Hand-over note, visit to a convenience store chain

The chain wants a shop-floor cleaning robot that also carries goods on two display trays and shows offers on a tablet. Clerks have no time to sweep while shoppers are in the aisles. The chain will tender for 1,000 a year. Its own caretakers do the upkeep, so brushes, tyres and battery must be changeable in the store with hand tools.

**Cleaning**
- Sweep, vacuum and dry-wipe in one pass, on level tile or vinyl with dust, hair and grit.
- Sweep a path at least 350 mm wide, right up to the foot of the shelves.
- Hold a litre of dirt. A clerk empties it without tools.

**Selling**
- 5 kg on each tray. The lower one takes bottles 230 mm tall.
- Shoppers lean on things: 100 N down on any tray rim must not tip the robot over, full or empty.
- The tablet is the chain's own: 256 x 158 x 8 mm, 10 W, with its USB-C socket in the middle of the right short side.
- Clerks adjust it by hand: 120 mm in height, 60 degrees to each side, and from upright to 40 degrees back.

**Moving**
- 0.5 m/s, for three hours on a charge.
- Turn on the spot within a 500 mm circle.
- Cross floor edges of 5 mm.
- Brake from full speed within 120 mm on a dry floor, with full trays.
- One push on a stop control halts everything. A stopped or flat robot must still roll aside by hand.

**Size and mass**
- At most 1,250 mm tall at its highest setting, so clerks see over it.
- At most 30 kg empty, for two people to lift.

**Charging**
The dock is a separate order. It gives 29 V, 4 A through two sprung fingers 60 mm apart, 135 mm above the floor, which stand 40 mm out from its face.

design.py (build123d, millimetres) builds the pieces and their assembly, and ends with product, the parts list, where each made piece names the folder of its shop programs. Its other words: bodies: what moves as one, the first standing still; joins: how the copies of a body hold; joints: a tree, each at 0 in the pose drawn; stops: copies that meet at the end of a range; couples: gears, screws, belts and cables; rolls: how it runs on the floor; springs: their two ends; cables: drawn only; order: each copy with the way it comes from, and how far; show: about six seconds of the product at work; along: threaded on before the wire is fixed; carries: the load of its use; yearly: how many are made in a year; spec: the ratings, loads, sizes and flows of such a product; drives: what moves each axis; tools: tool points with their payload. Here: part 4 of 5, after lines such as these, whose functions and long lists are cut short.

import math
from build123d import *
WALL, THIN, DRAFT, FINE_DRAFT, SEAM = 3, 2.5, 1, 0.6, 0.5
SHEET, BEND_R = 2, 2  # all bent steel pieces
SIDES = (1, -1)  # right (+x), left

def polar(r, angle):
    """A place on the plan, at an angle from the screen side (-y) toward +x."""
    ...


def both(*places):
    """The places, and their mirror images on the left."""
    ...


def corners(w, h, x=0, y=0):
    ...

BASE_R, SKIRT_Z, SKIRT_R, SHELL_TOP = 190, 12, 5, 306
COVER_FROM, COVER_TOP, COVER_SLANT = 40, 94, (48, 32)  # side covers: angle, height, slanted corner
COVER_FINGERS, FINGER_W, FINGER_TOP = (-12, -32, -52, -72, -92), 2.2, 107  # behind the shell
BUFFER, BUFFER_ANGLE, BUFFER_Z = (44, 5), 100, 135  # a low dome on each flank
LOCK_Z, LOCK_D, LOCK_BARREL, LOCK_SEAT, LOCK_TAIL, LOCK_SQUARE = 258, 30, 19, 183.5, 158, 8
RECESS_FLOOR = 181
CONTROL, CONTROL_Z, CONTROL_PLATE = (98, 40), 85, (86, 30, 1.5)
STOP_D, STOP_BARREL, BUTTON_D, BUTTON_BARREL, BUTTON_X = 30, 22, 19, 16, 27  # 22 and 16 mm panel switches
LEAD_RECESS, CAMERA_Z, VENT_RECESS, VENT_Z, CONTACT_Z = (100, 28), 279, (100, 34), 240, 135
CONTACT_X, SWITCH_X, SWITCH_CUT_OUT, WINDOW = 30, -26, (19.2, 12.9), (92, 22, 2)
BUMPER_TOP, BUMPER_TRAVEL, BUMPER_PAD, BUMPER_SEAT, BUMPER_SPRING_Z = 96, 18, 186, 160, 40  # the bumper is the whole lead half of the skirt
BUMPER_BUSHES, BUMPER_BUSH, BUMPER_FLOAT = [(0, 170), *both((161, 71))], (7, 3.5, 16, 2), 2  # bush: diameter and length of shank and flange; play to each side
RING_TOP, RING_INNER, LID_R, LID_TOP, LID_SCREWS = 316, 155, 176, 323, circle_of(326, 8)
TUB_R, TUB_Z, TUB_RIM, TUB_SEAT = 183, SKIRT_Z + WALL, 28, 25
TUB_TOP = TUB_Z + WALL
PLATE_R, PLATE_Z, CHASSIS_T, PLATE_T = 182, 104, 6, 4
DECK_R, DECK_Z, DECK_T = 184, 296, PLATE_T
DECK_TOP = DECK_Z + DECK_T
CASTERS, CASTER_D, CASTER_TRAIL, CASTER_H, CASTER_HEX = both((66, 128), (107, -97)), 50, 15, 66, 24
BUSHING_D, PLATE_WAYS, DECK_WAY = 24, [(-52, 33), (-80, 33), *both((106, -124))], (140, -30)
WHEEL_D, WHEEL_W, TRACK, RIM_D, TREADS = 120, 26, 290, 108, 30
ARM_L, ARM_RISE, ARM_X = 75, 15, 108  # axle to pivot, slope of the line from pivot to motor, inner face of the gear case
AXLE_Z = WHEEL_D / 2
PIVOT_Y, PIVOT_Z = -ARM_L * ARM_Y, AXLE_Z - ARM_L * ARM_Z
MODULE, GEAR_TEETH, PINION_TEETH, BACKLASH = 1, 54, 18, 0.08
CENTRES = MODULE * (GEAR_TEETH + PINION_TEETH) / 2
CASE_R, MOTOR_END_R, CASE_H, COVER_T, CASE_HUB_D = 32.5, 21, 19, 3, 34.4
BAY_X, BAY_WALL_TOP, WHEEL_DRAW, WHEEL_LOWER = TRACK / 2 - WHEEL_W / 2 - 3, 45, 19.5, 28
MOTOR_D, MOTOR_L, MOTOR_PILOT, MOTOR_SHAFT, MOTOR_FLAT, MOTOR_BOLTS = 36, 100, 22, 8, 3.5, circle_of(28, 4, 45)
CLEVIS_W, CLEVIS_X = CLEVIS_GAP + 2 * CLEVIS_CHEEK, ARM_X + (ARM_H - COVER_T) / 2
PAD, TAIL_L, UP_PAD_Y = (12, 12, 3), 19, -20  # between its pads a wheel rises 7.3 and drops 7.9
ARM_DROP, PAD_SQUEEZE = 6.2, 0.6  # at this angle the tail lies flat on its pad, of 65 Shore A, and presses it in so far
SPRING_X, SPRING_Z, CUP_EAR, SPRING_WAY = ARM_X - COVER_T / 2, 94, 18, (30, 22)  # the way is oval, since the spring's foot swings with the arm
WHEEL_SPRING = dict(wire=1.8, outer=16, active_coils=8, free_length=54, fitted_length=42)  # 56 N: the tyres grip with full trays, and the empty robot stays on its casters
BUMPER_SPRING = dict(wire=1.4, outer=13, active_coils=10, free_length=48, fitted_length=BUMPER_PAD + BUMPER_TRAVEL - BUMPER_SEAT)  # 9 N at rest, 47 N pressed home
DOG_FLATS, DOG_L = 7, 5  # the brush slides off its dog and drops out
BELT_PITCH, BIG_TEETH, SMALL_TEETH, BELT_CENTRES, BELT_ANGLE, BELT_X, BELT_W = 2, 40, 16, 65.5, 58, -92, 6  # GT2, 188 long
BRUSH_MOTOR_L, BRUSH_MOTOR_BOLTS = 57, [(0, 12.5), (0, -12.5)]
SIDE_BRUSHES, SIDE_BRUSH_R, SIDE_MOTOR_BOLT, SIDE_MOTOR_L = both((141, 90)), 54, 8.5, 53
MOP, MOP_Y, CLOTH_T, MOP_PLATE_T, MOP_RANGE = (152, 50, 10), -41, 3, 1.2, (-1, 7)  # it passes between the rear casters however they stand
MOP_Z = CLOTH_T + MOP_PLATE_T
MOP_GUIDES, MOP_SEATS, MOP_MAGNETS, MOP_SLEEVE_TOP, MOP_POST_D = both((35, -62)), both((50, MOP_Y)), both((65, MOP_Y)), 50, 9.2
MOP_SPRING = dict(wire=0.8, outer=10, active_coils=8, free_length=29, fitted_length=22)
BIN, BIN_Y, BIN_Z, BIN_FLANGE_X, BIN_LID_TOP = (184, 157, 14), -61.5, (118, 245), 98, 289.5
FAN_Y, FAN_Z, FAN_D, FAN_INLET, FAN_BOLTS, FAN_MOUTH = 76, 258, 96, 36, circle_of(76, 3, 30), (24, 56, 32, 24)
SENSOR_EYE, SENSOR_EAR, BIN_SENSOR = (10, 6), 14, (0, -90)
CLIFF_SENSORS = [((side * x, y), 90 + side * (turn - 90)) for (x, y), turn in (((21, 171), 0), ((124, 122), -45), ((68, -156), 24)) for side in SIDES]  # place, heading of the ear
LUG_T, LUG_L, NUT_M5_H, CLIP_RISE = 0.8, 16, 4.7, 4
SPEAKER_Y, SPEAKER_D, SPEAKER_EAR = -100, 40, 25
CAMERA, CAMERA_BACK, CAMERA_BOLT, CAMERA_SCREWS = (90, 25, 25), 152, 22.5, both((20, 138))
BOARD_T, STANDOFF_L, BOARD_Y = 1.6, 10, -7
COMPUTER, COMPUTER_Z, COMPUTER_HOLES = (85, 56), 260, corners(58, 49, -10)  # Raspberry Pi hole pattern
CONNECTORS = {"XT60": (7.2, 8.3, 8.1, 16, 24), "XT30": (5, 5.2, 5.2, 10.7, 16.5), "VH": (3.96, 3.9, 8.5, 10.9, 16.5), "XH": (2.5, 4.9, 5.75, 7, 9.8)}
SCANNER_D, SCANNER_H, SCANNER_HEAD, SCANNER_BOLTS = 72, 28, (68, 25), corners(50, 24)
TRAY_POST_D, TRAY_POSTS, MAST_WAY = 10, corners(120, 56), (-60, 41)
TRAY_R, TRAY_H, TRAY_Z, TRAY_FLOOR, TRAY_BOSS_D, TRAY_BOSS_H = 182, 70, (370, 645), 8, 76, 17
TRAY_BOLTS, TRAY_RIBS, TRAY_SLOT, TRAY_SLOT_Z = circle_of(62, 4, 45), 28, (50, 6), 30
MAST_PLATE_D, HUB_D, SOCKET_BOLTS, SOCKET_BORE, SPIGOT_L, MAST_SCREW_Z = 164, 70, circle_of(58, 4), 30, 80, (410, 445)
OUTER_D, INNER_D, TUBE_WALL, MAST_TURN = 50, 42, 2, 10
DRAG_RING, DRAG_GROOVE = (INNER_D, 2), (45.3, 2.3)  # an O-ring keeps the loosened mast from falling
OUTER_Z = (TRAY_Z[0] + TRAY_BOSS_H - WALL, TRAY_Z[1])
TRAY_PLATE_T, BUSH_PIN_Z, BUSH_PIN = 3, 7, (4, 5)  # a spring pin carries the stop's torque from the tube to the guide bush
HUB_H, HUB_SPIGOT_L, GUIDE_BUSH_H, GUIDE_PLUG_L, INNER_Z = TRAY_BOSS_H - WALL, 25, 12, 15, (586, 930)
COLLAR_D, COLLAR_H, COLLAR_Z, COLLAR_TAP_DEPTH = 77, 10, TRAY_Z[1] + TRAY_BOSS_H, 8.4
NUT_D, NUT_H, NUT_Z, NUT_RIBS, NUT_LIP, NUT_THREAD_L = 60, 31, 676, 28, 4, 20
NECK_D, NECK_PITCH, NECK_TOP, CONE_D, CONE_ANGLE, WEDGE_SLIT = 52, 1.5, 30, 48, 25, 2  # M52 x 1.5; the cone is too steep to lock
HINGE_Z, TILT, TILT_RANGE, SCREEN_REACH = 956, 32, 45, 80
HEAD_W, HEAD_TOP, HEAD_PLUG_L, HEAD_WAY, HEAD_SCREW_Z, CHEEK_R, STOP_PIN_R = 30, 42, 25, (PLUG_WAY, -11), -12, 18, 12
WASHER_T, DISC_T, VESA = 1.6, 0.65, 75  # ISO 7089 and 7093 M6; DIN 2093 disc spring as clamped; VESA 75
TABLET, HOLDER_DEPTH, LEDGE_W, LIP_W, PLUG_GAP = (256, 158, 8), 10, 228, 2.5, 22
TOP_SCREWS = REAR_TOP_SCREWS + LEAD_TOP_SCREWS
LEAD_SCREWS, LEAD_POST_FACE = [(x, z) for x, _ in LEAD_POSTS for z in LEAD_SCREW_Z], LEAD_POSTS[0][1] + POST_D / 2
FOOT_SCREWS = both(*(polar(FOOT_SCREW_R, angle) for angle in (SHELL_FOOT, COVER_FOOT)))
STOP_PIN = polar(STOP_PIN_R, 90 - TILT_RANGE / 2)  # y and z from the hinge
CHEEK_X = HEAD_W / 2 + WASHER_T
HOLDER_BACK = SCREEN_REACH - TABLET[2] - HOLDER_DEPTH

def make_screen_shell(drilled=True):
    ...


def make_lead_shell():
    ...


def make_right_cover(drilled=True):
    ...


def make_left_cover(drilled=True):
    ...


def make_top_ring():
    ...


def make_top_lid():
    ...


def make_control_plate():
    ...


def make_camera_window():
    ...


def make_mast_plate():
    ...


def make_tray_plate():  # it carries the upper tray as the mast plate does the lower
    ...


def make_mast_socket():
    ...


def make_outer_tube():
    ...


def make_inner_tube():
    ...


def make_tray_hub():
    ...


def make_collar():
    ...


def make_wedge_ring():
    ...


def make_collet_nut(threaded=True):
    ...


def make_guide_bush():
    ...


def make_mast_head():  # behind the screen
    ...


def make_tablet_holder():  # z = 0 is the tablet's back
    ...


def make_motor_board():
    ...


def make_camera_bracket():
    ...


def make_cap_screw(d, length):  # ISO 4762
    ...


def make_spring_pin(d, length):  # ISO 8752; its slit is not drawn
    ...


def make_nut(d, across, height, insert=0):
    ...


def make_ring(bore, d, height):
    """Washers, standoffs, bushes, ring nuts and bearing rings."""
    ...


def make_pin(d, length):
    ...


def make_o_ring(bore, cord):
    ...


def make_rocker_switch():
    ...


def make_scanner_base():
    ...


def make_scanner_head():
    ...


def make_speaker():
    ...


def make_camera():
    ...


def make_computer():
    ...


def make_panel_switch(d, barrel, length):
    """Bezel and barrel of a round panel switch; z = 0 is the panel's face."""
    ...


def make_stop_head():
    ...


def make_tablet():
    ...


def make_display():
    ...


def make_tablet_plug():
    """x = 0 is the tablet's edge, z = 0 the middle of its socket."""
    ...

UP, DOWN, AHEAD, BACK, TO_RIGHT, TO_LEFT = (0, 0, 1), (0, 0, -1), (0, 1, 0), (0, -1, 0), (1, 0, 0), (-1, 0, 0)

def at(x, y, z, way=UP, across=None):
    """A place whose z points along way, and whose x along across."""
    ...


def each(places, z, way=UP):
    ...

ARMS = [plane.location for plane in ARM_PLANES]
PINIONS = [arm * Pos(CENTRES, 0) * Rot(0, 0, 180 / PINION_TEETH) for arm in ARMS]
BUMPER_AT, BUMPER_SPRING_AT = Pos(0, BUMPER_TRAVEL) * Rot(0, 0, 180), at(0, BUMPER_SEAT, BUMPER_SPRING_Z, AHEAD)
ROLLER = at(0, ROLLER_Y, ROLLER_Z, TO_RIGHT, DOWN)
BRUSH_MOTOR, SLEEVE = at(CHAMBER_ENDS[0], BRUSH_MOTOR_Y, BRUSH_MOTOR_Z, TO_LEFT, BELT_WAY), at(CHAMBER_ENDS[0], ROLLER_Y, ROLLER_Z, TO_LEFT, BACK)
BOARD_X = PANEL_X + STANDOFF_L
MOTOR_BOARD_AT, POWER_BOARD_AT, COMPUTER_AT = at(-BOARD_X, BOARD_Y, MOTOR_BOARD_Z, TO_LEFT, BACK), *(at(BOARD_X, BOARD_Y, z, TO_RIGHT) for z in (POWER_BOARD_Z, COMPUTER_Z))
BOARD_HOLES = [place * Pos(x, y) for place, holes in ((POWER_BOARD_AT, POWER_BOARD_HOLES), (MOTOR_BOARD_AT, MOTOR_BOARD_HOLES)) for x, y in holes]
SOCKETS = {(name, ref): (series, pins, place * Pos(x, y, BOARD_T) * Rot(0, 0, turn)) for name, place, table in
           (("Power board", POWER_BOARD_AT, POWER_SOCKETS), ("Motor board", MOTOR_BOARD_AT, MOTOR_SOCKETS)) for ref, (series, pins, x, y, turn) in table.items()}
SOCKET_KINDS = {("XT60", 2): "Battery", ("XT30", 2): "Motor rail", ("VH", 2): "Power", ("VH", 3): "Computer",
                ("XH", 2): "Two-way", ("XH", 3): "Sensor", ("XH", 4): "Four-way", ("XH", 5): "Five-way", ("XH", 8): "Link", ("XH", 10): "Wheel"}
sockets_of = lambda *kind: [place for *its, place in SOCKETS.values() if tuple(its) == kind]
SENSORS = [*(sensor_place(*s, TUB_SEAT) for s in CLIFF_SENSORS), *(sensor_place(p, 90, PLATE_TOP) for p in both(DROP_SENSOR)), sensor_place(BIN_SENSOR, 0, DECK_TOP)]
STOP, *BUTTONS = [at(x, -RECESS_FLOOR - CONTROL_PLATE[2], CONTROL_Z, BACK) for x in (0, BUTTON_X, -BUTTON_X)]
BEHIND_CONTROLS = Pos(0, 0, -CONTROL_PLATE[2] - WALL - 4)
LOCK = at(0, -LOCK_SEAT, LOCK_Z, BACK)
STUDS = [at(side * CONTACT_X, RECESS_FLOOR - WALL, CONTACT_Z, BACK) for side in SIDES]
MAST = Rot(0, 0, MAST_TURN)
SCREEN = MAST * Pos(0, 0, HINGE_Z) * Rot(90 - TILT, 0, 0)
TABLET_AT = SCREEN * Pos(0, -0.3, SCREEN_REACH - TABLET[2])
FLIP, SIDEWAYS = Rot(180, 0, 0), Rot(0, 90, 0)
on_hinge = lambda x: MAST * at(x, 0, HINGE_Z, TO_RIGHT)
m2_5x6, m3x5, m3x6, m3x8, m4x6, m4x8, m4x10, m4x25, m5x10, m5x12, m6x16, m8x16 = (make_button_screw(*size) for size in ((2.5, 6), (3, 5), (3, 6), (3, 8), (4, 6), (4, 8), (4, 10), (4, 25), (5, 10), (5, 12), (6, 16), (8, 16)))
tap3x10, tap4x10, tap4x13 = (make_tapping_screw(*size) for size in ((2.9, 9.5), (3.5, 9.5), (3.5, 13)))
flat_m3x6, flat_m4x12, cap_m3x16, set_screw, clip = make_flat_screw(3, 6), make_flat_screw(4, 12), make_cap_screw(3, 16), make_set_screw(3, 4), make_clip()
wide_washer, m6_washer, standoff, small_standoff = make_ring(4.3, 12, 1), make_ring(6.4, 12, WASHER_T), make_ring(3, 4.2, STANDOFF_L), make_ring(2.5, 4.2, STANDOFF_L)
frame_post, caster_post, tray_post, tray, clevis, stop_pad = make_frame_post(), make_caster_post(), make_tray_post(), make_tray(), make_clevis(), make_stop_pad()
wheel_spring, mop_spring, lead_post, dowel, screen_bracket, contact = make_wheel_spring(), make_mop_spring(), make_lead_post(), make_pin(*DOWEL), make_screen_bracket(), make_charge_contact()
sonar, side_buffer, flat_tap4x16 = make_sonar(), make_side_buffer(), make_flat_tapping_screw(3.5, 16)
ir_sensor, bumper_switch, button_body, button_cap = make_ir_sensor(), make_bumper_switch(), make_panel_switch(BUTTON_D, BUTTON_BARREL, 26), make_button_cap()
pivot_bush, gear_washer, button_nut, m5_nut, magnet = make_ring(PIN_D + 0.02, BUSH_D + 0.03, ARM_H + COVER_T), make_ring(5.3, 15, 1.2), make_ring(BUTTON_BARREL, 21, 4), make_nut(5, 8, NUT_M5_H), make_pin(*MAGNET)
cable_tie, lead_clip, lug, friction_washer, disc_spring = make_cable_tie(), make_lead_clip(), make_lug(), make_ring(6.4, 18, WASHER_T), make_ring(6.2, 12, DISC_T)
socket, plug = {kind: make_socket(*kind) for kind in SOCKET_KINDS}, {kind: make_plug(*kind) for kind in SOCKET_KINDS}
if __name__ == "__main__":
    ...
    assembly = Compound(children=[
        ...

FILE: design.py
        MOTOR_BOARD_AT * make_motor_board(),  # Motor board-1
        *[place * Pos(0, 0, -STANDOFF_L) * standoff for place in BOARD_HOLES],  # Standoff
        *[place * Pos(0, 0, BOARD_T) * m3x6 for place in BOARD_HOLES],  # Board screw
        *[place * socket["VH", 2] for place in sockets_of("VH", 2)],  # Power socket
        *[place * plug["VH", 2] for place in sockets_of("VH", 2)],  # Power plug
        *[place * socket["XH", 2] for place in sockets_of("XH", 2)],  # Two-way socket
        *[place * plug["XH", 2] for place in sockets_of("XH", 2)],  # Two-way plug
        *[place * socket["XH", 3] for place in sockets_of("XH", 3)],  # Sensor socket
        *[place * plug["XH", 3] for place in sockets_of("XH", 3)],  # Sensor plug
        *[place * socket["XH", 4] for place in sockets_of("XH", 4)],  # Four-way socket
        *[place * plug["XH", 4] for place in sockets_of("XH", 4)],  # Four-way plug
        *[place * socket["XH", 5] for place in sockets_of("XH", 5)],  # Five-way socket
        *[place * plug["XH", 5] for place in sockets_of("XH", 5)],  # Five-way plug
        *[place * socket["XH", 8] for place in sockets_of("XH", 8)],  # Link socket
        *[place * plug["XH", 8] for place in sockets_of("XH", 8)],  # Link plug
        *[place * socket["XH", 10] for place in sockets_of("XH", 10)],  # Wheel socket
        *[place * plug["XH", 10] for place in sockets_of("XH", 10)],  # Wheel plug
        *[place * socket["VH", 3] for place in sockets_of("VH", 3)],  # Computer socket
        *[place * plug["VH", 3] for place in sockets_of("VH", 3)],  # Computer plug
        *[place * socket["XT30", 2] for place in sockets_of("XT30", 2)],  # Motor rail socket
        *[place * plug["XT30", 2] for place in sockets_of("XT30", 2)],  # Motor rail plug
        *[place * socket["XT60", 2] for place in sockets_of("XT60", 2)],  # Battery socket
        *[place * plug["XT60", 2] for place in sockets_of("XT60", 2)],  # Battery plug
        COMPUTER_AT * make_computer(),  # Computer-1
        *[COMPUTER_AT * Pos(x, y, -STANDOFF_L) * small_standoff for x, y in COMPUTER_HOLES],  # Computer standoff
        *[COMPUTER_AT * Pos(x, y, BOARD_T) * m2_5x6 for x, y in COMPUTER_HOLES],  # Computer screw
        *[place * ir_sensor for place in SENSORS],  # IR sensor
        *[place * Pos(SENSOR_EAR, 0, 2) * tap3x10 for place in SENSORS[:len(CLIFF_SENSORS)]],  # Cliff sensor screw
        *[place * Pos(SENSOR_EAR, 0, 2) * m3x6 for place in SENSORS[len(CLIFF_SENSORS):]],  # Sensor screw
        Pos(0, SPEAKER_Y, TUB_SEAT) * make_speaker(),  # Speaker-1
        *[place * tap3x10 for place in each(both((SPEAKER_EAR, SPEAKER_Y)), TUB_SEAT + 2)],  # Speaker screw
        at(0, CAMERA_BACK, CAMERA_Z, AHEAD) * make_camera(),  # Camera-1
        *[at(side * CAMERA_BOLT, CAMERA_BACK - SHEET, CAMERA_Z, BACK) * m3x6 for side in SIDES],  # Camera screw
        Pos(0, CAMERA_BACK, DECK_Z) * make_camera_bracket(),  # Camera bracket-1
        *[place * m4x6 for place in each(CAMERA_SCREWS, DECK_Z - SHEET, DOWN)],  # Camera bracket screw
        Pos(0, 0, DECK_TOP) * make_scanner_base(),  # Scanner base-1
        Pos(0, 0, DECK_TOP) * make_scanner_head(),  # Scanner head-1
        *[place * m3x8 for place in each(SCANNER_BOLTS, DECK_Z, DOWN)],  # Scanner screw

        Location() * make_screen_shell(),  # Screen shell-1
        at(0, -RECESS_FLOOR, CONTROL_Z, BACK) * make_control_plate(),  # Control plate-1
        STOP * make_panel_switch(STOP_D - 3, STOP_BARREL, 36),  # Stop button-1
        STOP * make_stop_head(),  # Stop head-1
        STOP * BEHIND_CONTROLS * make_ring(STOP_BARREL, 28, 4),  # Stop nut-1
        *[place * button_body for place in BUTTONS],  # Push button
        *[place * button_cap for place in BUTTONS],  # Button cap
        *[place * BEHIND_CONTROLS * button_nut for place in BUTTONS],  # Button nut
        Rot(0, 0, 180) * make_lead_shell(),  # Lead shell-1
        *[at(x, LEAD_POST_FACE + WALL, z, AHEAD) * m4x10 for x, z in LEAD_SCREWS],  # Lead shell screw
        *[Rot(0, 0, side * BUFFER_ANGLE) * at(0, -BASE_R, BUFFER_Z, BACK) * side_buffer for side in SIDES],  # Side buffer
        at(0, RECESS_FLOOR, CAMERA_Z, AHEAD) * make_camera_window(),  # Camera window-1
        at(SWITCH_X, RECESS_FLOOR, VENT_Z, AHEAD) * make_rocker_switch(),  # Main switch-1
        *[at(side * CONTACT_X, RECESS_FLOOR, CONTACT_Z, AHEAD) * contact for side in SIDES],  # Charge contact
        *[stud * Pos(0, 0, z) * m5_nut for z in (0, NUT_M5_H + LUG_T) for stud in STUDS],  # Contact nut
        *[stud * Pos(0, 0, NUT_M5_H) * lug for stud in STUDS],  # Contact lug
        Location() * make_right_cover(),  # Right cover-1
        Location() * make_left_cover(),  # Left cover-1
        *[place * tap4x13 for place in each(FOOT_SCREWS, SKIRT_Z, DOWN)],  # Skirt screw
        Location() * make_top_ring(),  # Top ring-1
        *[place * m4x10 for place in each(TOP_SCREWS, SHELL_TOP)],  # Ring screw
        Location() * make_top_lid(),  # Top lid-1

        *[place * tap3x10 for place in each(LID_SCREWS, RING_TOP + THIN)],  # Lid screw

        *[place * tray_post for place in each(TRAY_POSTS, DECK_TOP)],  # Tray post
        *[place * m5x10 for place in each(TRAY_POSTS, DECK_Z, DOWN) + each(TRAY_POSTS, TRAY_Z[0])],  # Tray post screw
        Pos(0, 0, TRAY_Z[0] - PLATE_T) * make_mast_plate(),  # Mast plate-1
        Pos(0, 0, TRAY_Z[0]) * make_mast_socket(),  # Mast socket-1
        *[place * m6x16 for place in each(SOCKET_BOLTS, TRAY_Z[0] - PLATE_T, DOWN)],  # Socket screw
        *[Pos(0, 0, z) * tray for z in TRAY_Z],  # Tray
        *[place * flat_m4x12 for place in each(TRAY_BOLTS, TRAY_Z[0] + TRAY_BOSS_H)],  # Tray screw
        Pos(0, 0, OUTER_Z[0]) * make_outer_tube(),  # Outer tube-1
        *[at(0, OUTER_D / 2, z, AHEAD) * m4x8 for z in MAST_SCREW_Z],  # Mast screw
        Pos(0, 0, OUTER_Z[1]) * make_tray_hub(),  # Tray hub-1
        Pos(0, 0, COLLAR_Z) * make_collar(),  # Collar-1
        Pos(0, 0, COLLAR_Z + DRAG_GROOVE[1] - DRAG_RING[1] / 2) * make_o_ring(*DRAG_RING),  # Drag ring-1
        Pos(0, 0, OUTER_Z[1] - TRAY_PLATE_T) * make_tray_plate(),  # Tray plate-1
        *[place * m4x25 for place in each(TRAY_BOLTS, OUTER_Z[1] - TRAY_PLATE_T, DOWN)],  # Collar screw
        Pos(0, 0, COLLAR_Z + NECK_TOP) * make_wedge_ring(),  # Wedge ring-1
        Pos(0, 0, NUT_Z) * make_collet_nut(),  # Collet nut-1
        MAST * Pos(0, 0, INNER_Z[0]) * make_inner_tube(),  # Inner tube-1
        MAST * Pos(0, 0, INNER_Z[0]) * make_guide_bush(),  # Guide bush-1
        MAST * at(0, INNER_D / 2 - 0.2, INNER_Z[0] + BUSH_PIN_Z, BACK) * make_spring_pin(*BUSH_PIN),  # Bush pin-1
        MAST * Pos(0, 0, INNER_Z[1]) * make_mast_head(),  # Mast head-1
        MAST * at(0, INNER_D / 2, INNER_Z[1] + HEAD_SCREW_Z, AHEAD) * m4x10,  # Head screw-1
        MAST * at(-20, STOP_PIN[0], HINGE_Z + STOP_PIN[1], TO_RIGHT) * make_pin(4, 40),  # Stop pin-1
        *[on_hinge(x) * friction_washer for x in (HEAD_W / 2, -CHEEK_X)],  # Friction washer
        *[on_hinge(x) * m6_washer for x in (CHEEK_X + SHEET, -CHEEK_X - SHEET - WASHER_T)],  # Hinge washer
        on_hinge(CHEEK_X + SHEET + WASHER_T) * make_cap_screw(6, 50),  # Hinge bolt-1
        *[on_hinge(-CHEEK_X - SHEET - WASHER_T - k * DISC_T) * disc_spring for k in (1, 2)],  # Disc spring
        on_hinge(-CHEEK_X - SHEET - WASHER_T - 2 * DISC_T) * FLIP * make_nut(6, 10, 5.2, 1.8),  # Hinge nut-1
        *[SCREEN * Rot(0, 0, turn) * screen_bracket for turn in (0, 180)],  # Screen bracket
        *[SCREEN * Pos(x, y, HOLDER_BACK - SHEET) * FLIP * tap4x10 for x, y in corners(VESA, VESA)],  # Holder screw
        SCREEN * Pos(0, 0, SCREEN_REACH - TABLET[2]) * make_tablet_holder(),  # Tablet holder-1
        TABLET_AT * make_tablet(),  # Tablet-1
        TABLET_AT * Pos(0, 0, TABLET[2] - 0.3) * make_display(),  # Display-1
        TABLET_AT * Pos(TABLET[0] / 2, 0, TABLET[2] / 2) * make_tablet_plug(),  # Tablet plug-1
    ])


# ---------------------------------------------------------------- the product
def copies(name, *numbers):
    return [f"{name}-{k}" for k in numbers]


def first(name, count, start=1):
    return copies(name, *range(start, start + count))


def share(name, count, k):
    """The copies that belong to the k-th of several like units."""
    return first(name, count, (k - 1) * count + 1)


def ones(*names, k=1):
    return [f"{name}-{k}" for name in names]


def point(place, x=0, y=0, z=0):
    return [round(v, 3) for v in (place * Pos(x, y, z)).position]


def heading(place, x, y, z):
    return [round(v, 5) for v in (place * Pos(x, y, z)).position - place.position]


def made(name, material, finish, **more):
    return {name: {"folder": name.lower().replace(" ", "_"), "material": material, "finish": finish, **more}}


def unit(name, finish, grams, threads=(), **more):
    return {"bought": name, "finish": finish, "grams": grams, **({"threads": list(threads)} if threads else {}), **more}


def standard(name, *pieces):
    return {piece: {"bought": name} for piece in pieces}


def thread(d, start, end, pitch=None, male=False):
    return {"male": male, "d": d, "pitch": pitch or {3: 0.5, 4: 0.7, 5: 0.8, 8: 1.25}[d], "from": list(start), "to": list(end)}


def tapped(d, places, z0, z1):
    return [thread(d, (x, y, z0), (x, y, z1)) for x, y in places]


def put(names, way=None, travel=40):
    return {"put": [names] if isinstance(names, str) else names, **({"from": list(way), "travel": travel} if way else {})}


def group(name, way, travel, *steps):
    return [{"group": name, "steps": list(steps)}, put("@" + name, way, travel)]


def hinge(name, on, place, axis, **more):
    return {"name": name, "type": "hinge", "on": on, "moves": name, "at": list(place), "axis": list(axis), **more}


WHITE, BLACK, GREY, DARK, YELLOW = "#ececea plastic", "#17181a plastic", "#8d9092 plastic", "#34363a plastic", "#d9ae2b plastic"
PIN_GRAMS = {"XT60": 1.7, "XT30": 0.5, "VH": 0.3, "XH": 0.1}
ZINC, ALU, SILVER, RUBBER = "zinc steel", "aluminium", "#8a8d90 anodised aluminium", "black rubber"
S235, DC01, AL6061, AL6063, NYLON = "mild steel S235", "steel DC01", "aluminium 6061-T6", "aluminium 6063-T6", "PA6-GF30"
DRIVE = "brushless motor with planetary gearhead 36 mm, 24 V 25 W, 3000 rpm, 12:1, with Hall sensors and magnetic encoder"
SIDE_DRIVE, ROLLER_DRIVE = "DC motor with spur gearhead 25 mm, 24 V 4 W, 40:1, 150 rpm", "DC motor 555, 24 V 20 W, 3000 rpm"
FAN, SCANNER = "suction fan with brushless motor and driver, 24 V 60 W, 4000 Pa", "360 degree laser scanner 5 V 2 W, 12 m, with motor and encoder"
CASTER, CAM_LOCK = "swivel castor 50 mm, ball race, M8 stem, 40 kg", "quarter-turn cam lock 19 mm with detent and wing knob"
STOP_SWITCH, PUSH_SWITCH = "emergency stop switch 22 mm, latching, 2 NC, 24 V 3 A", "push button switch 16 mm, 1 NO, 24 V 1 A"
TABLET_UNIT = "tablet 11 inch, 5 V 10 W, with its own protected cell"
SIDE_NAMES, CASTER_NAMES = ("right", "left"), ("right lead", "right rear", "left lead", "left rear")
pulley_thread = lambda bore: [thread(3, (bore / 2 + 4.5, 0, BELT_W / 2 + 5), (bore / 2, 0, BELT_W / 2 + 5))]
barrel_thread = lambda d, length: [thread(d, (0, 0, 0), (0, 0, -length), 1, True)]
ring_thread = lambda d: [thread(d, (0, 0, 0), (0, 0, 4), 1)]

pieces = {
    **made("Screen shell", "ABS", WHITE), **made("Lead shell", "ABS", WHITE), **made("Right cover", "ABS", WHITE), **made("Left cover", "ABS", WHITE),
    **made("Bumper", "ABS", WHITE), **made("Top ring", "ABS", BLACK), **made("Top lid", "ABS", BLACK), **made("Drawer front", "PC-ABS", BLACK),
    **made("Grip", "PC-ABS", BLACK), **made("Control plate", "acrylic", YELLOW), **made("Camera window", "acrylic", "clear"),
    **made("Lock cam", "structural steel S355", ZINC), **made("Keeper", S235, ZINC), **made("Tray", "ABS", WHITE), **made("Tray post", "free-cutting steel 11SMnPb30", "blackened steel"),
    **made("Mast plate", S235, "black paint"), **made("Tray plate", "aluminium 5052-H32", SILVER), **made("Mast socket", AL6061, ALU), **made("Outer tube", AL6063, SILVER), **made("Inner tube", AL6063, SILVER),
    **made("Tray hub", AL6061, ALU), **made("Collar", AL6061, SILVER, threads=[thread(NECK_D, (0, 0, NECK_TOP), (0, 0, COLLAR_H + 3), NECK_PITCH, True)]),
    **made("Wedge ring", "acetal (POM)", BLACK), **made("Collet nut", NYLON, GREY, threads=[thread(NECK_D, (0, 0, 0), (0, 0, NUT_THREAD_L), NECK_PITCH)]),
    **made("Guide bush", "acetal (POM)", BLACK), **made("Mast head", AL6061, SILVER), **made("Screen bracket", DC01, ZINC), **made("Tablet holder", "ABS", WHITE),
    **made("Tub", "PC-ABS", DARK), **made("Chassis plate", S235, ZINC), **made("Deck", S235, ZINC), **made("Frame post", AL6061, ALU), **made("Lead post", AL6061, ALU), **made("Caster post", AL6061, ALU),
    **made("Right panel", DC01, ZINC), **made("Left panel", DC01, ZINC), **made("Motor board", "FR4", "green plastic"), **made("Power board", "FR4", "green plastic"),
    **made("Battery tray", "PC-ABS V0", DARK), **made("Battery strap", DC01, ZINC), **made("Strap pad", "foam", RUBBER), **made("Camera bracket", DC01, ZINC),
    **made("Charge contact", "brass C360", "brass"), **made("Gear case", NYLON, DARK), **made("Gear cover", S235, ZINC), **made("Axle", "steel C45", "steel"),
    **made("Bearing spacer", "free-cutting steel 11SMnPb30", "steel"), **made("Gear", "steel C45", "steel"), **made("Pinion", "steel C45", "steel"),
    **made("Wheel hub", NYLON, DARK), **made("Tyre", "TPU", RUBBER), **made("Clevis", AL6063, ALU), **made("Pivot pin", "stainless steel 303", "stainless steel"),
    **made("Bumper bush", "acetal (POM)", BLACK), **made("Spring cup", NYLON, DARK), **made("Stop pad", "rubber NR", RUBBER),
    **made("Wheel spring", "spring steel", "steel"), **made("Bumper spring", "stainless steel 304", "stainless steel"), **made("Mop spring", "stainless steel 304", "stainless steel"),
    **made("Roller housing", "ABS", DARK), **made("Roller guard", "ABS", GREY), **made("Scraper", "rubber NR", RUBBER), **made("Roller shaft", "stainless steel 303", "stainless steel"),
    **made("Guide blade", "rubber NR", RUBBER), **made("Drive plate", S235, ZINC), **made("Bearing sleeve", AL6061, ALU), **made("Mop frame", "ABS", DARK), **made("Mop plate", "stainless steel 430", "black paint"), **made("Mop cloth", "felt", "dark grey felt"),
    **made("Bin", "ABS", GREY), **made("Filter tray", "TPE", GREY), **made("Bin lid", "ABS", GREY), **made("Bin rail", "acetal (POM)", BLACK), **made("Inlet gasket", "foam", RUBBER),
    **made("Outlet gasket", "foam", RUBBER), **made("Duct gasket", "foam", RUBBER), **made("Fan duct", "ABS", DARK), **made("Exhaust sleeve", "rubber EPDM", RUBBER),

    "Drive motor": unit(DRIVE, "steel", 480, tapped(3, MOTOR_BOLTS, 0, -6)), "Drive motor shaft": unit(DRIVE, "steel", 11),
    "Side motor": unit(SIDE_DRIVE, "steel", 90, tapped(3, both((SIDE_MOTOR_BOLT, 0)), 0, -6)), "Side motor shaft": unit(SIDE_DRIVE, "steel", 2),
    "Roller motor": unit(ROLLER_DRIVE, "steel", 215, tapped(3, BRUSH_MOTOR_BOLTS, 0, -6)), "Roller motor shaft": unit(ROLLER_DRIVE, "steel", 5),
    "Fan case": unit(FAN, WHITE, 260, tapped(3, FAN_BOLTS, 0, -6)), "Fan impeller": unit(FAN, GREY, 30),
    "Scanner base": unit(SCANNER, BLACK, 120, tapped(3, SCANNER_BOLTS, 0, 6)), "Scanner head": unit(SCANNER, BLACK, 70),
    "Caster head": unit(CASTER, ZINC, 45, [thread(8, (0, 0, CASTER_H + 15), (0, 0, CASTER_H), male=True)]), "Caster fork": unit(CASTER, ZINC, 52), "Caster wheel": unit(CASTER, DARK, 38),
    "Lock body": unit(CAM_LOCK, BLACK, 20, barrel_thread(LOCK_BARREL, 25)), "Lock nut": unit("ring nut M19x1", ZINC, 7, ring_thread(LOCK_BARREL)),
    "Lock knob": unit(CAM_LOCK, BLACK, 20),
    "Stop button": unit(STOP_SWITCH, BLACK, 25, barrel_thread(STOP_BARREL, 14)), "Stop head": unit(STOP_SWITCH, "#c0281e plastic", 8),
    "Stop nut": unit("ring nut M22x1", BLACK, 2, ring_thread(STOP_BARREL)), "Push button": unit(PUSH_SWITCH, BLACK, 12, barrel_thread(BUTTON_BARREL, 14)),
    "Button cap": unit(PUSH_SWITCH, BLACK, 2), "Button nut": unit("ring nut M16x1", ZINC, 4, ring_thread(BUTTON_BARREL)),
    "Roller pulley": unit("timing pulley GT2, 40 teeth, bore 8", ALU, 16, pulley_thread(8)), "Motor pulley": unit("timing pulley GT2, 16 teeth, bore 5", ALU, 5, pulley_thread(5)),
    "Belt": unit("timing belt GT2, 188 x 6", RUBBER, 2, material="rubber"), "Roller brush": unit("spiral roller brush 56 x 161, bristles and rubber blades, drive socket and 8 mm stub axle", "#a02a24 plastic", 90, material="PP"),
    "Side brush": unit("side brush, three nylon tufts, 4 mm D bore", BLACK, 9, material="PA6"), "Filter": unit("pleated filter cassette 150 x 90 x 15, E11", WHITE, 45),
    "Battery": unit("LiFePO4 battery pack 25.6 V 15 Ah with a protection board that watches heat and ends the charge", "#2a4f9a plastic", 3200),
    "Computer": unit("single-board computer 5 V 10 W with heat sink and 3 W speaker output", "green plastic", 75), "Speaker": unit("speaker 40 mm, 4 ohm 3 W", BLACK, 30),
    "Camera": unit("depth camera 90 x 25 x 25, USB 5 V 2 W", ALU, 72, tapped(3, both((CAMERA_BOLT, 0)), 0, 6)),
    "IR sensor": unit("infrared reflective sensor 5 V 20 mA", BLACK, 3), "Bumper switch": unit("slotted optical sensor 5 V 20 mA", BLACK, 4),
    "Tablet": unit(TABLET_UNIT, BLACK, 430), "Display": unit(TABLET_UNIT, "#173a78 plastic", 50), "Tablet plug": unit("angled USB-C plug", BLACK, 4),
    "Ultrasonic sensor": unit("sealed ultrasonic distance sensor 16 mm with adhesive bezel, 5 V 15 mA, 30 to 1500 mm, one signal line", BLACK, 6),
    "Bumper facing": unit("self-adhesive EPDM sponge strip 30 x 8, 400 long", RUBBER, 16, material="foam"),
    "Side buffer": unit("self-adhesive domed rubber buffer 44 x 5", WHITE, 5, material="rubber"),
    "Bumper screw": unit("countersunk tapping screw ISO 7050 3.5 x 16", ZINC, 1, [thread(3.5, (0, 0, -2), (0, 0, -16), -1.3, True)]),
    **{name: unit(f"nylon snap bushing for a 24 mm hole in {plate} mm plate", BLACK, 1, material="PA6") for name, plate in (("Cable bushing", CHASSIS_T), ("Deck bushing", DECK_T))},
    "Pivot bush": unit("sintered bronze bush 8 x 11 x 16", "bronze", 5, material="sintered bronze"),
    "Key": unit("parallel key DIN 6885 B 4 x 4 x 8", "steel", 1), "Gear washer": unit("washer ISO 7093 M5", ZINC, 1.5),
    "Mop washer": unit("washer ISO 7093 M4", ZINC, 0.8), "Friction washer": unit("nylon washer ISO 7093 M6", WHITE, 0.4, material="PA6"),
    "Disc spring": unit("disc spring DIN 2093 12 x 6.2 x 0.6", "blackened steel", 0.4),  # the two lie nested and press with 1100 N; drawn flat
    "Cable tie": unit("cable tie on a self-adhesive mount", BLACK, 1, material="PA6"), "Lead clip": unit("self-adhesive cable clip for a 3.5 mm lead", BLACK, 0.5, material="PA6"),
    "Coupler": unit("JST XH in-line socket, 2 pins, on a self-adhesive pad", WHITE, 0.8), "Mast plug": unit("JST XH keyed plug, 2 pins", WHITE, 0.2),
    "Contact lug": unit("crimp ring terminal M5, 1.5 mm2", "brass", 1),
    **{f"{name} {what}": unit(f"{'Amass' if 'XT' in series else 'JST'} {series} keyed {what}, {pins} pins", YELLOW if "XT" in series else WHITE, PIN_GRAMS[series] * pins)
       for (series, pins), name in SOCKET_KINDS.items() for what in ("socket", "plug")},

    **standard("BEARING 6001", "Wheel bearing inner", "Wheel bearing outer"), **standard("BEARING 688", "Roller bearing inner", "Roller bearing outer"),
    # Screws in metal threads are set with thread locker, which is not listed as a join
    **standard("ISO7380 M2.5x6", "Computer screw"), **standard("ISO7380 M3x5", "Switch screw"), **standard("ISO7380 M3x8", "Scanner screw", "Roller motor screw"),
    **standard("ISO7380 M3x6", "Drive motor screw", "Fan screw", "Board screw", "Sensor screw", "Camera screw", "Sleeve screw"),
    **standard("ISO7380 M4x6", "Strap screw", "Panel screw", "Camera bracket screw"),
    **standard("ISO7380 M4x8", "Wheel screw", "Cup screw", "Mast screw", "Battery tray screw", "Keeper screw"), **standard("ISO7380 M4x10", "Lead shell screw", "Ring screw", "Head screw", "Duct screw"),
    **standard("ISO7380 M4x25", "Collar screw"), **standard("ISO7380 M5x10", "Gear screw", "Tray post screw"), **standard("ISO7380 M5x12", "Clevis screw"),
    **standard("ISO7380 M6x16", "Post screw", "Socket screw"), **standard("ISO7380 M8x16", "Caster screw"), **standard("ISO4762 M3x16", "Case screw"),
    **standard("ISO4762 M6x50", "Hinge bolt"), **standard("ISO10642 M3x6", "Side motor screw"), "Tray screw": {"bought": "ISO10642 M4x12", "finish": ZINC},
    **standard("ISO4026 M3x4", "Pinion screw", "Pulley screw"), **standard("TAPPING 2.9x9.5", "Housing screw", "Cliff sensor screw", "Speaker screw", "Rail screw", "Drive plate screw"),
    "Bush pin": unit("spring pin ISO 8752 4 x 5", "blackened steel", 0.3),
    **standard("TAPPING 3.5x9.5", "Mop screw", "Holder screw"), **standard("TAPPING 3.5x13", "Drawer screw", "Skirt screw"), "Lid screw": {"bought": "TAPPING 2.9x9.5", "finish": "blackened steel"},
    **standard("DIN6799 6", "Clip"), **standard("STANDOFF M3x10", "Standoff"), **standard("STANDOFF M2.5x10", "Computer standoff"), **standard("MAGNET 6x3", "Magnet"),
    **standard("ISO2338 4x40", "Stop pin"), **standard("ISO7089 M6", "Hinge washer"), **standard("ISO7040 M6", "Hinge nut"),
    **standard("ISO4032 M5", "Contact nut"), **standard("SWITCH rocker", "Main switch"), **standard("ISO2338 4x12", "Clevis dowel"), **standard("ORING 42x2", "Drag ring"),
}

# The arm swings until its tail meets the pad under the clevis, and until its flank meets the pad under the plate.
pad_corner, flank = (PIVOT_Y - UP_PAD_Y + PAD[1] / 2, PLATE_Z - PAD[2] - PIVOT_Z), math.asin((CASE_R - MOTOR_END_R) / CENTRES)
ARM_RANGE = [-ARM_DROP, round(math.degrees(
    math.atan2(*reversed(pad_corner)) - math.asin((CASE_R + ARM_L * math.sin(flank)) / math.hypot(*pad_corner)) + flank - math.radians(ARM_RISE)), 1)]
TURN_ENDS = [-90 - MAST_TURN, 90 - MAST_TURN]
MAST_RANGE = [OUTER_Z[0] + SPIGOT_L + GUIDE_BUSH_H - INNER_Z[0], OUTER_Z[1] - HUB_SPIGOT_L - INNER_Z[0]]
TILT_ENDS = [-TILT, TILT_RANGE - TILT]

bodies = {
    "frame": ["Tub-1"],
    "roller": [*ones("Roller shaft", "Roller brush", "Roller pulley", "Pulley screw"), *first("Roller bearing inner", 3)],
    "roller motor": [*ones("Roller motor shaft", "Motor pulley"), "Pulley screw-2"],
    "fan": ["Fan impeller-1"], "scanner": ["Scanner head-1"],
    "bumper": [*ones("Bumper", "Bumper facing"), *first("Ultrasonic sensor", 2)],
    "mop": [*ones("Mop frame", "Mop plate", "Mop cloth"), *first("Magnet", 2), *first("Mop washer", 2), *first("Mop screw", 2)],
    "drawer": [*ones("Bin", "Filter tray", "Filter", "Bin lid", "Drawer front", "Grip", "Lock body", "Lock nut"), *first("Drawer screw", 4)],
    "lock": ["Lock knob-1", "Lock cam-1", "Clip-3"],
    "collet": ["Collet nut-1"],
    "mast": [*ones("Inner tube", "Guide bush", "Bush pin", "Mast head", "Head screw", "Stop pin", "Hinge bolt", "Hinge nut"),
             *first("Friction washer", 2), *first("Hinge washer", 2), *first("Disc spring", 2)],
    "screen": [*ones("Tablet holder", "Tablet", "Display", "Tablet plug"), *first("Screen bracket", 2), *first("Holder screw", 4)],
}
joints = [
    hinge("roller", "frame", point(ROLLER), TO_LEFT), hinge("roller motor", "frame", point(BRUSH_MOTOR), TO_LEFT),  # the bristles throw the dirt back, up the scraper
    hinge("fan", "frame", (0, FAN_Y, FAN_Z), UP), hinge("scanner", "frame", (0, 0, DECK_TOP), UP),
    {"name": "bumper", "type": "slide", "on": "frame", "moves": "bumper", "at": [*BUMPER_BUSHES[0], TUB_Z], "axis": BACK, "range": [0, BUMPER_TRAVEL]},
    {"name": "mop", "type": "slide", "on": "frame", "moves": "mop", "at": [0, MOP_Y, TUB_SEAT], "axis": UP, "range": MOP_RANGE},
    {"name": "drawer", "type": "slide", "on": "frame", "moves": "drawer", "at": [0, BIN_Y, BIN_Z[1]], "axis": BACK, "range": [0, 220], "after": {"lock": 90}, "comes_out": True, "holds_by": ["Lock cam-1", "Keeper-1"]},
    hinge("lock", "drawer", point(LOCK), BACK, range=[0, 90], holds_by=["Lock body-1", "Lock knob-1"]),
    {"name": "collet", "type": "screw", "on": "frame", "moves": "collet", "at": [0, 0, NUT_Z], "axis": UP, "pitch": NECK_PITCH, "range": [0, 11 * 360], "comes_out": True},
    {"name": "mast", "type": "turn-slide", "on": "frame", "moves": "mast", "at": [0, 0, NUT_Z], "axis": UP, "range": {"slide": MAST_RANGE, "turn": TURN_ENDS}, "after": {"collet": 360}, "holds_by": ["Wedge ring-1", "Inner tube-1"]},
    hinge("screen", "mast", point(SCREEN), heading(MAST, -1, 0, 0), range=TILT_ENDS, holds_by=["Friction washer-1", "Screen bracket-1"]),
]
stops = [
    {"joint": "bumper", "at": 0, "between": ["Bumper-1", "Bumper bush-1"]}, {"joint": "bumper", "at": BUMPER_TRAVEL, "between": ["Bumper-1", "Tub-1"]},
    {"joint": "mop", "at": MOP_RANGE[0], "between": ["Mop washer-1", "Tub-1"]}, {"joint": "mop", "at": MOP_RANGE[1], "between": ["Mop frame-1", "Tub-1"]},
    {"joint": "mast.slide", "at": MAST_RANGE[0], "between": ["Guide bush-1", "Mast socket-1"]}, {"joint": "mast.slide", "at": MAST_RANGE[1], "between": ["Guide bush-1", "Tray hub-1"]},
    *({"joint": "mast.turn", "at": end, "between": ["Guide bush-1", "Outer tube-1"]} for end in TURN_ENDS),
    *({"joint": "screen", "at": end, "between": ["Screen bracket-1", "Stop pin-1"]} for end in TILT_ENDS),
]
couples = [{"follows": "roller motor", "drive": "roller", "between": ["Motor pulley-1", "Roller pulley-1"], "belt": "Belt-1"}]
drives = [
    {"joint": "roller", "by": ones("Roller motor", "Roller motor shaft"), "rated": 0.15, "peak": 0.4, "speed": 7200},
    {"joint": "fan", "by": ones("Fan case", "Fan impeller"), "rated": 0.03, "peak": 0.05, "speed": 90000},
    {"joint": "scanner", "by": ones("Scanner base", "Scanner head"), "rated": 0.005, "peak": 0.01, "speed": 3600},
]
joins = [
    ["Roller guard-1", "Roller housing-1", "snap"], ["Coupler-1", "Mast socket-1", "glue"], ["Mast plug-1", "Coupler-1", "press"],
    ["Scraper-1", "Roller guard-1", "glue"], ["Guide blade-1", "Roller guard-1", "glue"], ["Mop cloth-1", "Mop plate-1", "glue"],
    ["Bumper facing-1", "Bumper-1", "glue"], *([name, "Bumper-1", "glue"] for name in first("Ultrasonic sensor", 2)), *([name, "Lead shell-1", "glue"] for name in first("Side buffer", 2)),
    ["Inlet gasket-1", "Roller housing-1", "glue"], ["Outlet gasket-1", "Fan duct-1", "glue"], ["Duct gasket-1", "Deck-1", "glue"], ["Exhaust sleeve-1", "Fan case-1", "press"],
    ["Strap pad-1", "Battery strap-1", "glue"], ["Camera window-1", "Lead shell-1", "glue"],
    ["Main switch-1", "Lead shell-1", "snap"],
    ["Filter tray-1", "Bin-1", "press"], ["Filter-1", "Filter tray-1", "press"], ["Bin lid-1", "Filter tray-1", "press"],
    *([name, "Chassis plate-1", "glue"] for name in first("Cable tie", 4)), ["Lead clip-1", "Deck-1", "glue"], ["Lead clip-2", "Mast plate-1", "glue"],
    ["Tray hub-1", "Outer tube-1", "glue"], ["Guide bush-1", "Inner tube-1", "press"], ["Bush pin-1", "Inner tube-1", "press"], ["Stop pin-1", "Mast head-1", "press"],
    ["Tablet-1", "Tablet holder-1", "rests"], ["Display-1", "Tablet-1", "glue"], ["Tablet plug-1", "Tablet-1", "press"],
    *([name, "Chassis plate-1", "snap"] for name in first("Cable bushing", 4)), *([name, "Deck-1", "snap"] for name in first("Deck bushing", 2)),
    *([name, "Right panel-1", "press"] for name in first("Standoff", 4) + first("Computer standoff", 4)), *([name, "Left panel-1", "press"] for name in first("Standoff", 4, 5)),
]
SOCKET_COPIES = {key: f"{SOCKET_KINDS[series, pins]} socket-{sockets_of(series, pins).index(place) + 1}" for key, (series, pins, place) in SOCKETS.items()}
on_board = lambda board, what: [copy.replace("socket", what) for (name, _), copy in SOCKET_COPIES.items() if name == board]
for (board, _), copy in SOCKET_COPIES.items():
    joins += [[copy, f"{board}-1", "solder"], [copy.replace("socket", "plug"), copy, "press"]]  # the VH plugs also latch
springs = [{"copy": "Bumper spring-1", "from": ["frame", point(BUMPER_SPRING_AT)], "to": ["bumper", point(BUMPER_SPRING_AT, z=BUMPER_SPRING["fitted_length"])]}]
for k, (side, name) in enumerate(zip(SIDES, SIDE_NAMES), 1):
    arm, wheel, pinion_body, brush = (f"{name} {what}" for what in ("arm", "wheel", "pinion", "brush"))
    bodies[arm] = [*ones("Gear case", "Gear cover", "Pivot bush", "Drive motor", k=k), *share("Case screw", 3, k), *share("Drive motor screw", 4, k), *share("Wheel bearing outer", 2, k)]
    bodies[wheel] = [*ones("Axle", "Key", "Gear", "Gear washer", "Gear screw", "Bearing spacer", "Wheel hub", "Tyre", k=k), *share("Wheel screw", 3, k), *share("Wheel bearing inner", 2, k)]
    bodies[pinion_body] = ones("Pinion", "Pinion screw", "Drive motor shaft", k=k)
    bodies[brush] = ones("Side brush", "Side motor shaft", k=k)
    joints += [hinge(arm, "frame", (side * CLEVIS_X, PIVOT_Y, PIVOT_Z), TO_LEFT, range=ARM_RANGE), hinge(wheel, arm, (side * TRACK / 2, 0, AXLE_Z), TO_LEFT),
               hinge(pinion_body, arm, point(PINIONS[k - 1]), TO_LEFT), hinge(brush, "frame", (*SIDE_BRUSHES[k - 1], TUB_Z), (0, 0, side))]
    stops += [{"joint": arm, "at": ARM_RANGE[0], "between": [f"Gear cover-{k}", f"Stop pad-{k + 2}"]}, {"joint": arm, "at": ARM_RANGE[1], "between": ones("Gear case", "Stop pad", k=k)}]
    couples += [{"follows": pinion_body, "drive": wheel, "ratio": -GEAR_TEETH / PINION_TEETH, "between": ones("Pinion", "Gear", k=k)}]
    drives += [{"joint": wheel, "by": ones("Drive motor", "Drive motor shaft", k=k), "rated": 1.2, "peak": 3, "speed": 480},
               {"joint": brush, "by": ones("Side motor", "Side motor shaft", k=k), "rated": 0.1, "peak": 0.3, "speed": 900}]
    joins += [[*ones("Tyre", "Wheel hub", k=k), "overmould"], [*ones("Pivot bush", "Gear case", k=k), "press"],
              [*ones("Side brush", "Side motor shaft", k=k), "press"],  # it clicks on the flatted shaft
              [f"Stop pad-{k}", "Chassis plate-1", "glue"], [f"Stop pad-{k + 2}", f"Clevis-{k}", "glue"], [f"Magnet-{k}", "Mop frame-1", "glue"], ["Mop plate-1", f"Magnet-{k}", "magnet"],
              [f"Roller bearing inner-{k}", "Roller shaft-1", "glue"], [f"Roller bearing outer-{k}", "Bearing sleeve-1", "press"],
              *([name, f"Clevis-{k}", "press"] for name in share("Clevis dowel", 2, k)), *([ring, f"Gear case-{k}", "press"] for ring in share("Wheel bearing outer", 2, k))]
    springs += [{"copy": f"Wheel spring-{k}", "from": [arm, [side * SPRING_X, 0, SPRING_Z]], "to": ["frame", [side * SPRING_X, 0, SPRING_Z + WHEEL_SPRING["fitted_length"]]]},
                {"copy": f"Mop spring-{k}", "from": ["mop", [*MOP_SEATS[k - 1], MOP_Z + THIN]], "to": ["frame", [*MOP_SEATS[k - 1], MOP_Z + THIN + MOP_SPRING["fitted_length"]]]}]
for k, ((x, y), name) in enumerate(zip(CASTERS, CASTER_NAMES), 1):
    bodies[f"{name} swivel"], bodies[f"{name} caster"] = [f"Caster fork-{k}"], [f"Caster wheel-{k}"]
    joints += [hinge(f"{name} swivel", "frame", (x, y, CASTER_H), UP), hinge(f"{name} caster", f"{name} swivel", (x, y - CASTER_TRAIL, CASTER_D / 2), TO_LEFT)]


def wheel_module(k):
    side, place = SIDES[k - 1], PINIONS[k - 1]
    out, inward = (side, 0, 0), (-side, 0, 0)
    bearing = lambda n: ones("Wheel bearing inner", "Wheel bearing outer", k=2 * k - 2 + n)
    return group(f"wheel module {k}", DOWN, 90,
                 put(f"Gear case-{k}"), put(f"Pivot bush-{k}", out), put(bearing(1), inward), put(f"Bearing spacer-{k}", out), put(bearing(2), out),
                 put(f"Axle-{k}", out, 60), put(f"Key-{k}", inward), put(f"Gear-{k}", inward), put(f"Gear washer-{k}", inward), put(f"Gear screw-{k}", inward),
                 *group(f"gearmotor {k}", inward, 40, put(f"Gear cover-{k}"), put(ones("Drive motor", "Drive motor shaft", k=k), inward), put(share("Drive motor screw", 4, k), out),
                        put(f"Pinion-{k}", out), put(f"Pinion screw-{k}", heading(place, 1, 0, 0), 50)),
                 put(share("Case screw", 3, k), out),
                 *group(f"arm clevis {k}", UP, 60, put(f"Clevis-{k}"), put(f"Stop pad-{k + 2}", DOWN), put(share("Clevis dowel", 2, k), UP)),
                 put(f"Pivot pin-{k}", inward, 70), put(f"Clip-{k}", DOWN, 60))


def fitted_wheel(k):
    """The wheel goes on through its bay, as it does when a tyre is changed."""
    side = SIDES[k - 1]
    return [{"group": f"wheel {k}", "steps": [put(f"Wheel hub-{k}"), put(f"Tyre-{k}", (-side, 0, 0))]},
            {"put": [f"@wheel {k}"], "path": [[side * WHEEL_DRAW, 0, 0], [0, 0, -WHEEL_LOWER], [side * 60, 0, 0]]}, put(share("Wheel screw", 3, k), (side, 0, 0))]


def roller_bearing(k):
    return ones("Roller bearing inner", "Roller bearing outer", k=k)


def board_panel(k, name, standoffs):
    out, inward = (SIDES[k - 1], 0, 0), (-SIDES[k - 1], 0, 0)
    return group(name.lower(), DOWN, 40, put(f"{name}-1"), put(standoffs, inward), put(f"Bin rail-{k}", inward), put(share("Rail screw", 2, k), out))


def placed_board(name, out):
    return group(name.lower(), out, 40, put(f"{name}-1"), put(on_board(name, "socket"), out, 20))


SCREEN_UP, SCREEN_OUT, HINGE_WAY, HINGE_BACK = heading(SCREEN, 0, 1, 0), heading(SCREEN, 0, 0, 1), heading(MAST, 1, 0, 0), heading(MAST, -1, 0, 0)
order = [
    put("Tub-1"), *(put(ones("Side motor", "Side motor shaft", k=k), UP) for k in (1, 2)), put(first("Side motor screw", 4), DOWN),
    put(first("IR sensor", 6), UP, 60), put(first("Cliff sensor screw", 6), UP, 60), put("Speaker-1", UP, 60), put(first("Speaker screw", 2), UP, 60),

    *group("roller unit", UP, 80,
           put("Drive plate-1"), put("Bearing sleeve-1", TO_LEFT), put(first("Sleeve screw", 3), TO_LEFT), put(roller_bearing(1), TO_RIGHT), put(roller_bearing(2), TO_LEFT), put("Roller shaft-1", TO_RIGHT),
           put("Roller housing-1", TO_RIGHT), put(first("Drive plate screw", 3), TO_LEFT), put(ones("Roller motor", "Roller motor shaft"), TO_RIGHT),
           # The endless belt is laid round both pulleys, which then slide on their shafts; the motor is pulled along its slots to tension it.
           *group("belt drive", TO_LEFT, 40, put("Roller pulley-1"), {"put": ["Belt-1"], "in_place": "wound"}, put("Motor pulley-1", [-v for v in heading(BRUSH_MOTOR, 1, 0, 0)], 20)),
           put(first("Roller motor screw", 2), TO_LEFT), put("Pulley screw-1", DOWN), put("Pulley screw-2", heading(BRUSH_MOTOR, 1, 0, 0))),
    put(first("Housing screw", 4), UP, 60), put(first("Mop spring", 2), DOWN),
    *(put(ones("Caster head", "Caster fork", "Caster wheel", k=k), DOWN, 80) for k in (1, 2, 3, 4)), put(first("Caster post", 4), UP),
    *group("wiping frame", DOWN, 60, put("Mop frame-1"), put(first("Magnet", 2), DOWN)), put(first("Mop washer", 2), UP), put(first("Mop screw", 2), UP),
    *group("chassis", UP, 240,
           put("Chassis plate-1"), put(first("Cable bushing", 4), UP), put(first("Stop pad", 2) + first("Cable tie", 4), DOWN), put(first("Frame post", 2) + first("Lead post", 2), UP),
           put(first("Post screw", 4), DOWN), put(first("Bumper switch", 2), DOWN), put(first("Switch screw", 4), DOWN),
           *wheel_module(1), *wheel_module(2), put(first("Clevis screw", 4), UP),
           put(first("Wheel spring", 2), UP, 60), put(first("Spring cup", 2), UP), put(first("Cup screw", 4), UP), put(first("IR sensor", 2, 7), UP), put(first("Sensor screw", 2), UP)),
    put(first("Caster screw", 4), UP),
    {"group": "brush", "steps": [put("Roller brush-1"), put(roller_bearing(3), TO_RIGHT)]}, {"put": ["@brush"], "path": [[DOG_L + 0.2, 0, 0], [0, 0, -60]]},
    *group("guard", DOWN, 40, put("Roller guard-1"), put("Scraper-1", AHEAD, 20), put("Guide blade-1", DOWN, 20)),
    put("Inlet gasket-1", BACK), put("Battery tray-1", UP, 120), put(first("Battery tray screw", 2), UP), put("Battery-1", UP, 120),
    *group("strap", UP, 120, put("Battery strap-1"), put("Strap pad-1", DOWN)), put(first("Strap screw", 2), UP),
    *group("upper works", UP, 200,
           put("Deck-1"), put([*first("Deck bushing", 2), "Lead clip-1"], UP), put("Keeper-1", DOWN), put(first("Keeper screw", 2), UP),
           put("Duct gasket-1", DOWN), put(first("Tray post", 4), UP), put(first("Tray post screw", 4), DOWN),
           put(ones("Scanner base", "Scanner head"), UP), put(first("Scanner screw", 4), DOWN), put("IR sensor-9", UP), put("Sensor screw-3", UP),
           *group("camera", DOWN, 40, put("Camera bracket-1"), put("Camera-1", AHEAD), put(first("Camera screw", 2), BACK)), put(first("Camera bracket screw", 2), DOWN),
           *group("suction", DOWN, 60, put("Fan duct-1"), put(ones("Fan case", "Fan impeller"), DOWN), put(first("Fan screw", 3), UP, 50), put("Outlet gasket-1", BACK), put("Exhaust sleeve-1", AHEAD)),
           put(first("Duct screw", 4), DOWN), *board_panel(1, "Right panel", first("Standoff", 4) + first("Computer standoff", 4)), *board_panel(2, "Left panel", first("Standoff", 4, 5)),
           put(first("Panel screw", 6), DOWN), *placed_board("Power board", TO_RIGHT), put("Computer-1", TO_RIGHT), put(first("Board screw", 4) + first("Computer screw", 4), TO_RIGHT),
           *placed_board("Motor board", TO_LEFT), put(first("Board screw", 4, 5), TO_LEFT)),
    put(first("Post screw", 4, 5), UP), put(on_board("Power board", "plug"), TO_RIGHT, 20), put(on_board("Motor board", "plug"), TO_LEFT, 20),
    *group("screen side", BACK, 200, put("Screen shell-1"), put("Control plate-1", BACK), put(ones("Stop button", "Stop head"), BACK, 60), put("Stop nut-1", AHEAD, 50),
           *(put(ones("Push button", "Button cap", k=k), BACK, 50) for k in (1, 2)), put(first("Button nut", 2), AHEAD)),
    *group("lead side", AHEAD, 200, put("Lead shell-1"), put(["Camera window-1", "Main switch-1", *first("Charge contact", 2)], AHEAD), put(first("Contact nut", 2), BACK),
           put(first("Contact lug", 2), BACK), put(first("Contact nut", 2, 3), BACK), put("Side buffer-1", TO_RIGHT), put("Side buffer-2", TO_LEFT)),
    put(first("Lead shell screw", 4), AHEAD, 60), *fitted_wheel(1), *fitted_wheel(2),
    *({"put": [name], "path": [[0, 0, COVER_TOP - FINGER_TOP - 1], [side * 80, 0, 0]]} for name, side in zip(ones("Right cover", "Left cover"), SIDES)),
    put(first("Skirt screw", 4), DOWN), put("Bumper spring-1", AHEAD),
    *group("faced bumper", AHEAD, 200, put("Bumper-1"), put(["Bumper facing-1", *first("Ultrasonic sensor", 2)], AHEAD)), put(first("Bumper bush", 3), DOWN), put(first("Bumper screw", 3), DOWN),
    put(first("Side brush", 2), DOWN), *group("cloth", DOWN, 30, put("Mop plate-1"), put("Mop cloth-1", DOWN)),
    *group("bin", BACK, 220, put("Drawer front-1"), put("Grip-1", BACK), put(ones("Lock body", "Lock knob"), BACK, 50), put("Lock nut-1", AHEAD),
           put("Bin-1", AHEAD, 60), put(first("Drawer screw", 4), AHEAD), put("Filter tray-1", UP, 70), put("Filter-1", UP, 70), put("Bin lid-1", UP, 70)),
    {"put": ["Lock cam-1"], "path": [[0, 6, 0], [0, 0, 90]]}, put("Clip-3", UP, 90),
    # The coupler is passed up through lid and mast socket as they go on.
    put("Top ring-1", UP, 80), put(first("Ring screw", 8), UP), put("Top lid-1", UP, 80), put(first("Lid screw", 8), UP),
    *group("mast foot", UP, 40, put("Mast plate-1"), put("Mast socket-1", UP), put(first("Socket screw", 4), DOWN), put("Lead clip-2", DOWN), put("Coupler-1", DOWN, 110)),
    put(first("Tray post screw", 4, 5), UP), put("Tray-1", UP, 120), put(first("Tray screw", 4), UP),
    # The mast is built on the bench. Its lead goes in at the head, small plug first, and hangs out of the open foot.
    {"group": "whole mast", "steps": [
        put("Outer tube-1"),
        *group("upper mast", UP, 120, put("Inner tube-1"), put("Guide bush-1", DOWN), put("Bush pin-1", heading(MAST, 0, 1, 0)), put("Tray hub-1", UP, 330),
               put("Tray-2", UP, 330), put("Drag ring-1", UP, 300), put("Collar-1", UP, 300), put("Tray plate-1", DOWN, 90), put(first("Collar screw", 4), DOWN),
               put("Wedge ring-1", UP, 270), put("Collet nut-1", UP, 270), put("Mast head-1", UP), put("Head screw-1", heading(MAST, 0, 1, 0)), put("Stop pin-1", HINGE_WAY, 50)),
        *(put(f"{name}-{k}", way) for name in ("Friction washer", "Screen bracket", "Hinge washer") for k, way in ((1, HINGE_WAY), (2, HINGE_BACK))),
        put("Hinge bolt-1", HINGE_WAY, 70), *(put(name, HINGE_BACK) for name in (*first("Disc spring", 2), "Hinge nut-1")),
        put("Tablet holder-1", SCREEN_OUT), put(first("Holder screw", 4), heading(SCREEN, 0, 0, -1), 20),
        put(ones("Tablet", "Display"), SCREEN_UP, 180), put("Tablet plug-1", HINGE_WAY)]},
    # It is plugged in at the socket's open mouth, and then lowered.
    put("Mast plug-1", UP, 20), put("@whole mast", UP, 100), {"put": first("Mast screw", 2), "path": [[0, 40, 0], [0, 0, TRAY_H], [0, TRAY_R, 0]]},
]

# ---------------------------------------------------------------- harness
def cable(d, finish, *points, body="frame"):
    """A cable along straights between corner points, each bend rounded to BEND_DS diameters. A name among the points sets the body from there on."""
    way = []
    for p in points:
        if isinstance(p, str):
            body = p
        else:
            way.append((body, Vector(*p)))
    runs = [(b - a).normalized() for (_, a), (_, b) in zip(way, way[1:])]
    through = [(*way[0], runs[0])]
    for (on, corner), before, after in zip(way[1:], runs, runs[1:]):
        lead = BEND_DS * d * math.tan(math.radians(before.get_angle(after)) / 2)
        through += [(on, corner - before * lead, before), (on, corner + after * lead, after)]
    through.append((*way[-1], runs[-1]))
    return {"d": d, "finish": finish, "through": [[on, [round(v, 2) for v in p], [round(v, 4) for v in run]] for on, p, run in through]}


def plug_end(board, ref, x, pin=0):
    """The last corner of a lead, at a distance x from the middle, and its end on the plug; pin is counted from the plug's middle."""
    series, _, place = SOCKETS[f"{board} board", ref]
    tip = point(place, pin * CONNECTORS[series][0], 0, CONNECTORS[series][4])
    return (math.copysign(x, tip[0]), *tip[1:]), tip


def way(hole_at, dx, dy, z0, z1):
    """The two corners of a lead that runs upright through a bushing, off its middle."""
    return [(hole_at[0] + dx, hole_at[1] + dy, z) for z in (z0, z1)]


def coil_of(r, z0, z1, quarters):
    """The tablet lead's coiled length in the mast; its upper half moves with the inner tube."""
    climb = (z1 - z0) / quarters / (math.pi * r / 2)
    return [["frame" if k <= quarters / 2 else "mast", [round(v, 2) for v in (*polar(r, 90 * k), z0 + (z1 - z0) * k / quarters)],
             [round(v, 4) for v in Vector(*polar(1, 90 * k + 90), climb).normalized()]] for k in range(quarters + 1)]


BEND_DS, BATTERY_CORE, POWER_CORE, CORE, LEAD, SENSOR_LEAD = 3.6, 3.5, 3, 1.6, 3, 2.5
RED, SHEATH, SIGNAL = "#b3261e plastic", RUBBER, "#9a9da0 plastic"
MOTOR_WAY, SENSOR_WAY, RIGHT_WAY, LEFT_WAY = PLATE_WAYS
RIGHT_DECK_WAY, LEFT_DECK_WAY = both(DECK_WAY)
CLIFF_TOPS, SIDE_MOTOR_TOP, ON_DECK = [(*place, TUB_SEAT + 9) for place, _ in CLIFF_SENSORS], TUB_TOP + SIDE_MOTOR_L, DECK_TOP + 12
OVER_DECK, UNDER_MAST = DECK_TOP + CLIP_RISE, TRAY_Z[0] - PLATE_T - CLIP_RISE
LUG_Y = RECESS_FLOOR - WALL - NUT_M5_H - LUG_T / 2
wheel_lead = lambda k: point(ARMS[k], CENTRES - MOTOR_D / 2 + 0.3, 0, 23 - COVER_T - MOTOR_L)
on_computer = lambda x, y, z: point(COMPUTER_AT, x, y, z)
header = lambda x, out: [on_computer(x, 24.5, out - BOARD_X), on_computer(x, 24.5, 10)]
usb = lambda y: [on_computer(COMPUTER[0] / 2 + 24, y, 9), on_computer(COMPUTER[0] / 2 + 0.5, y, 9)]
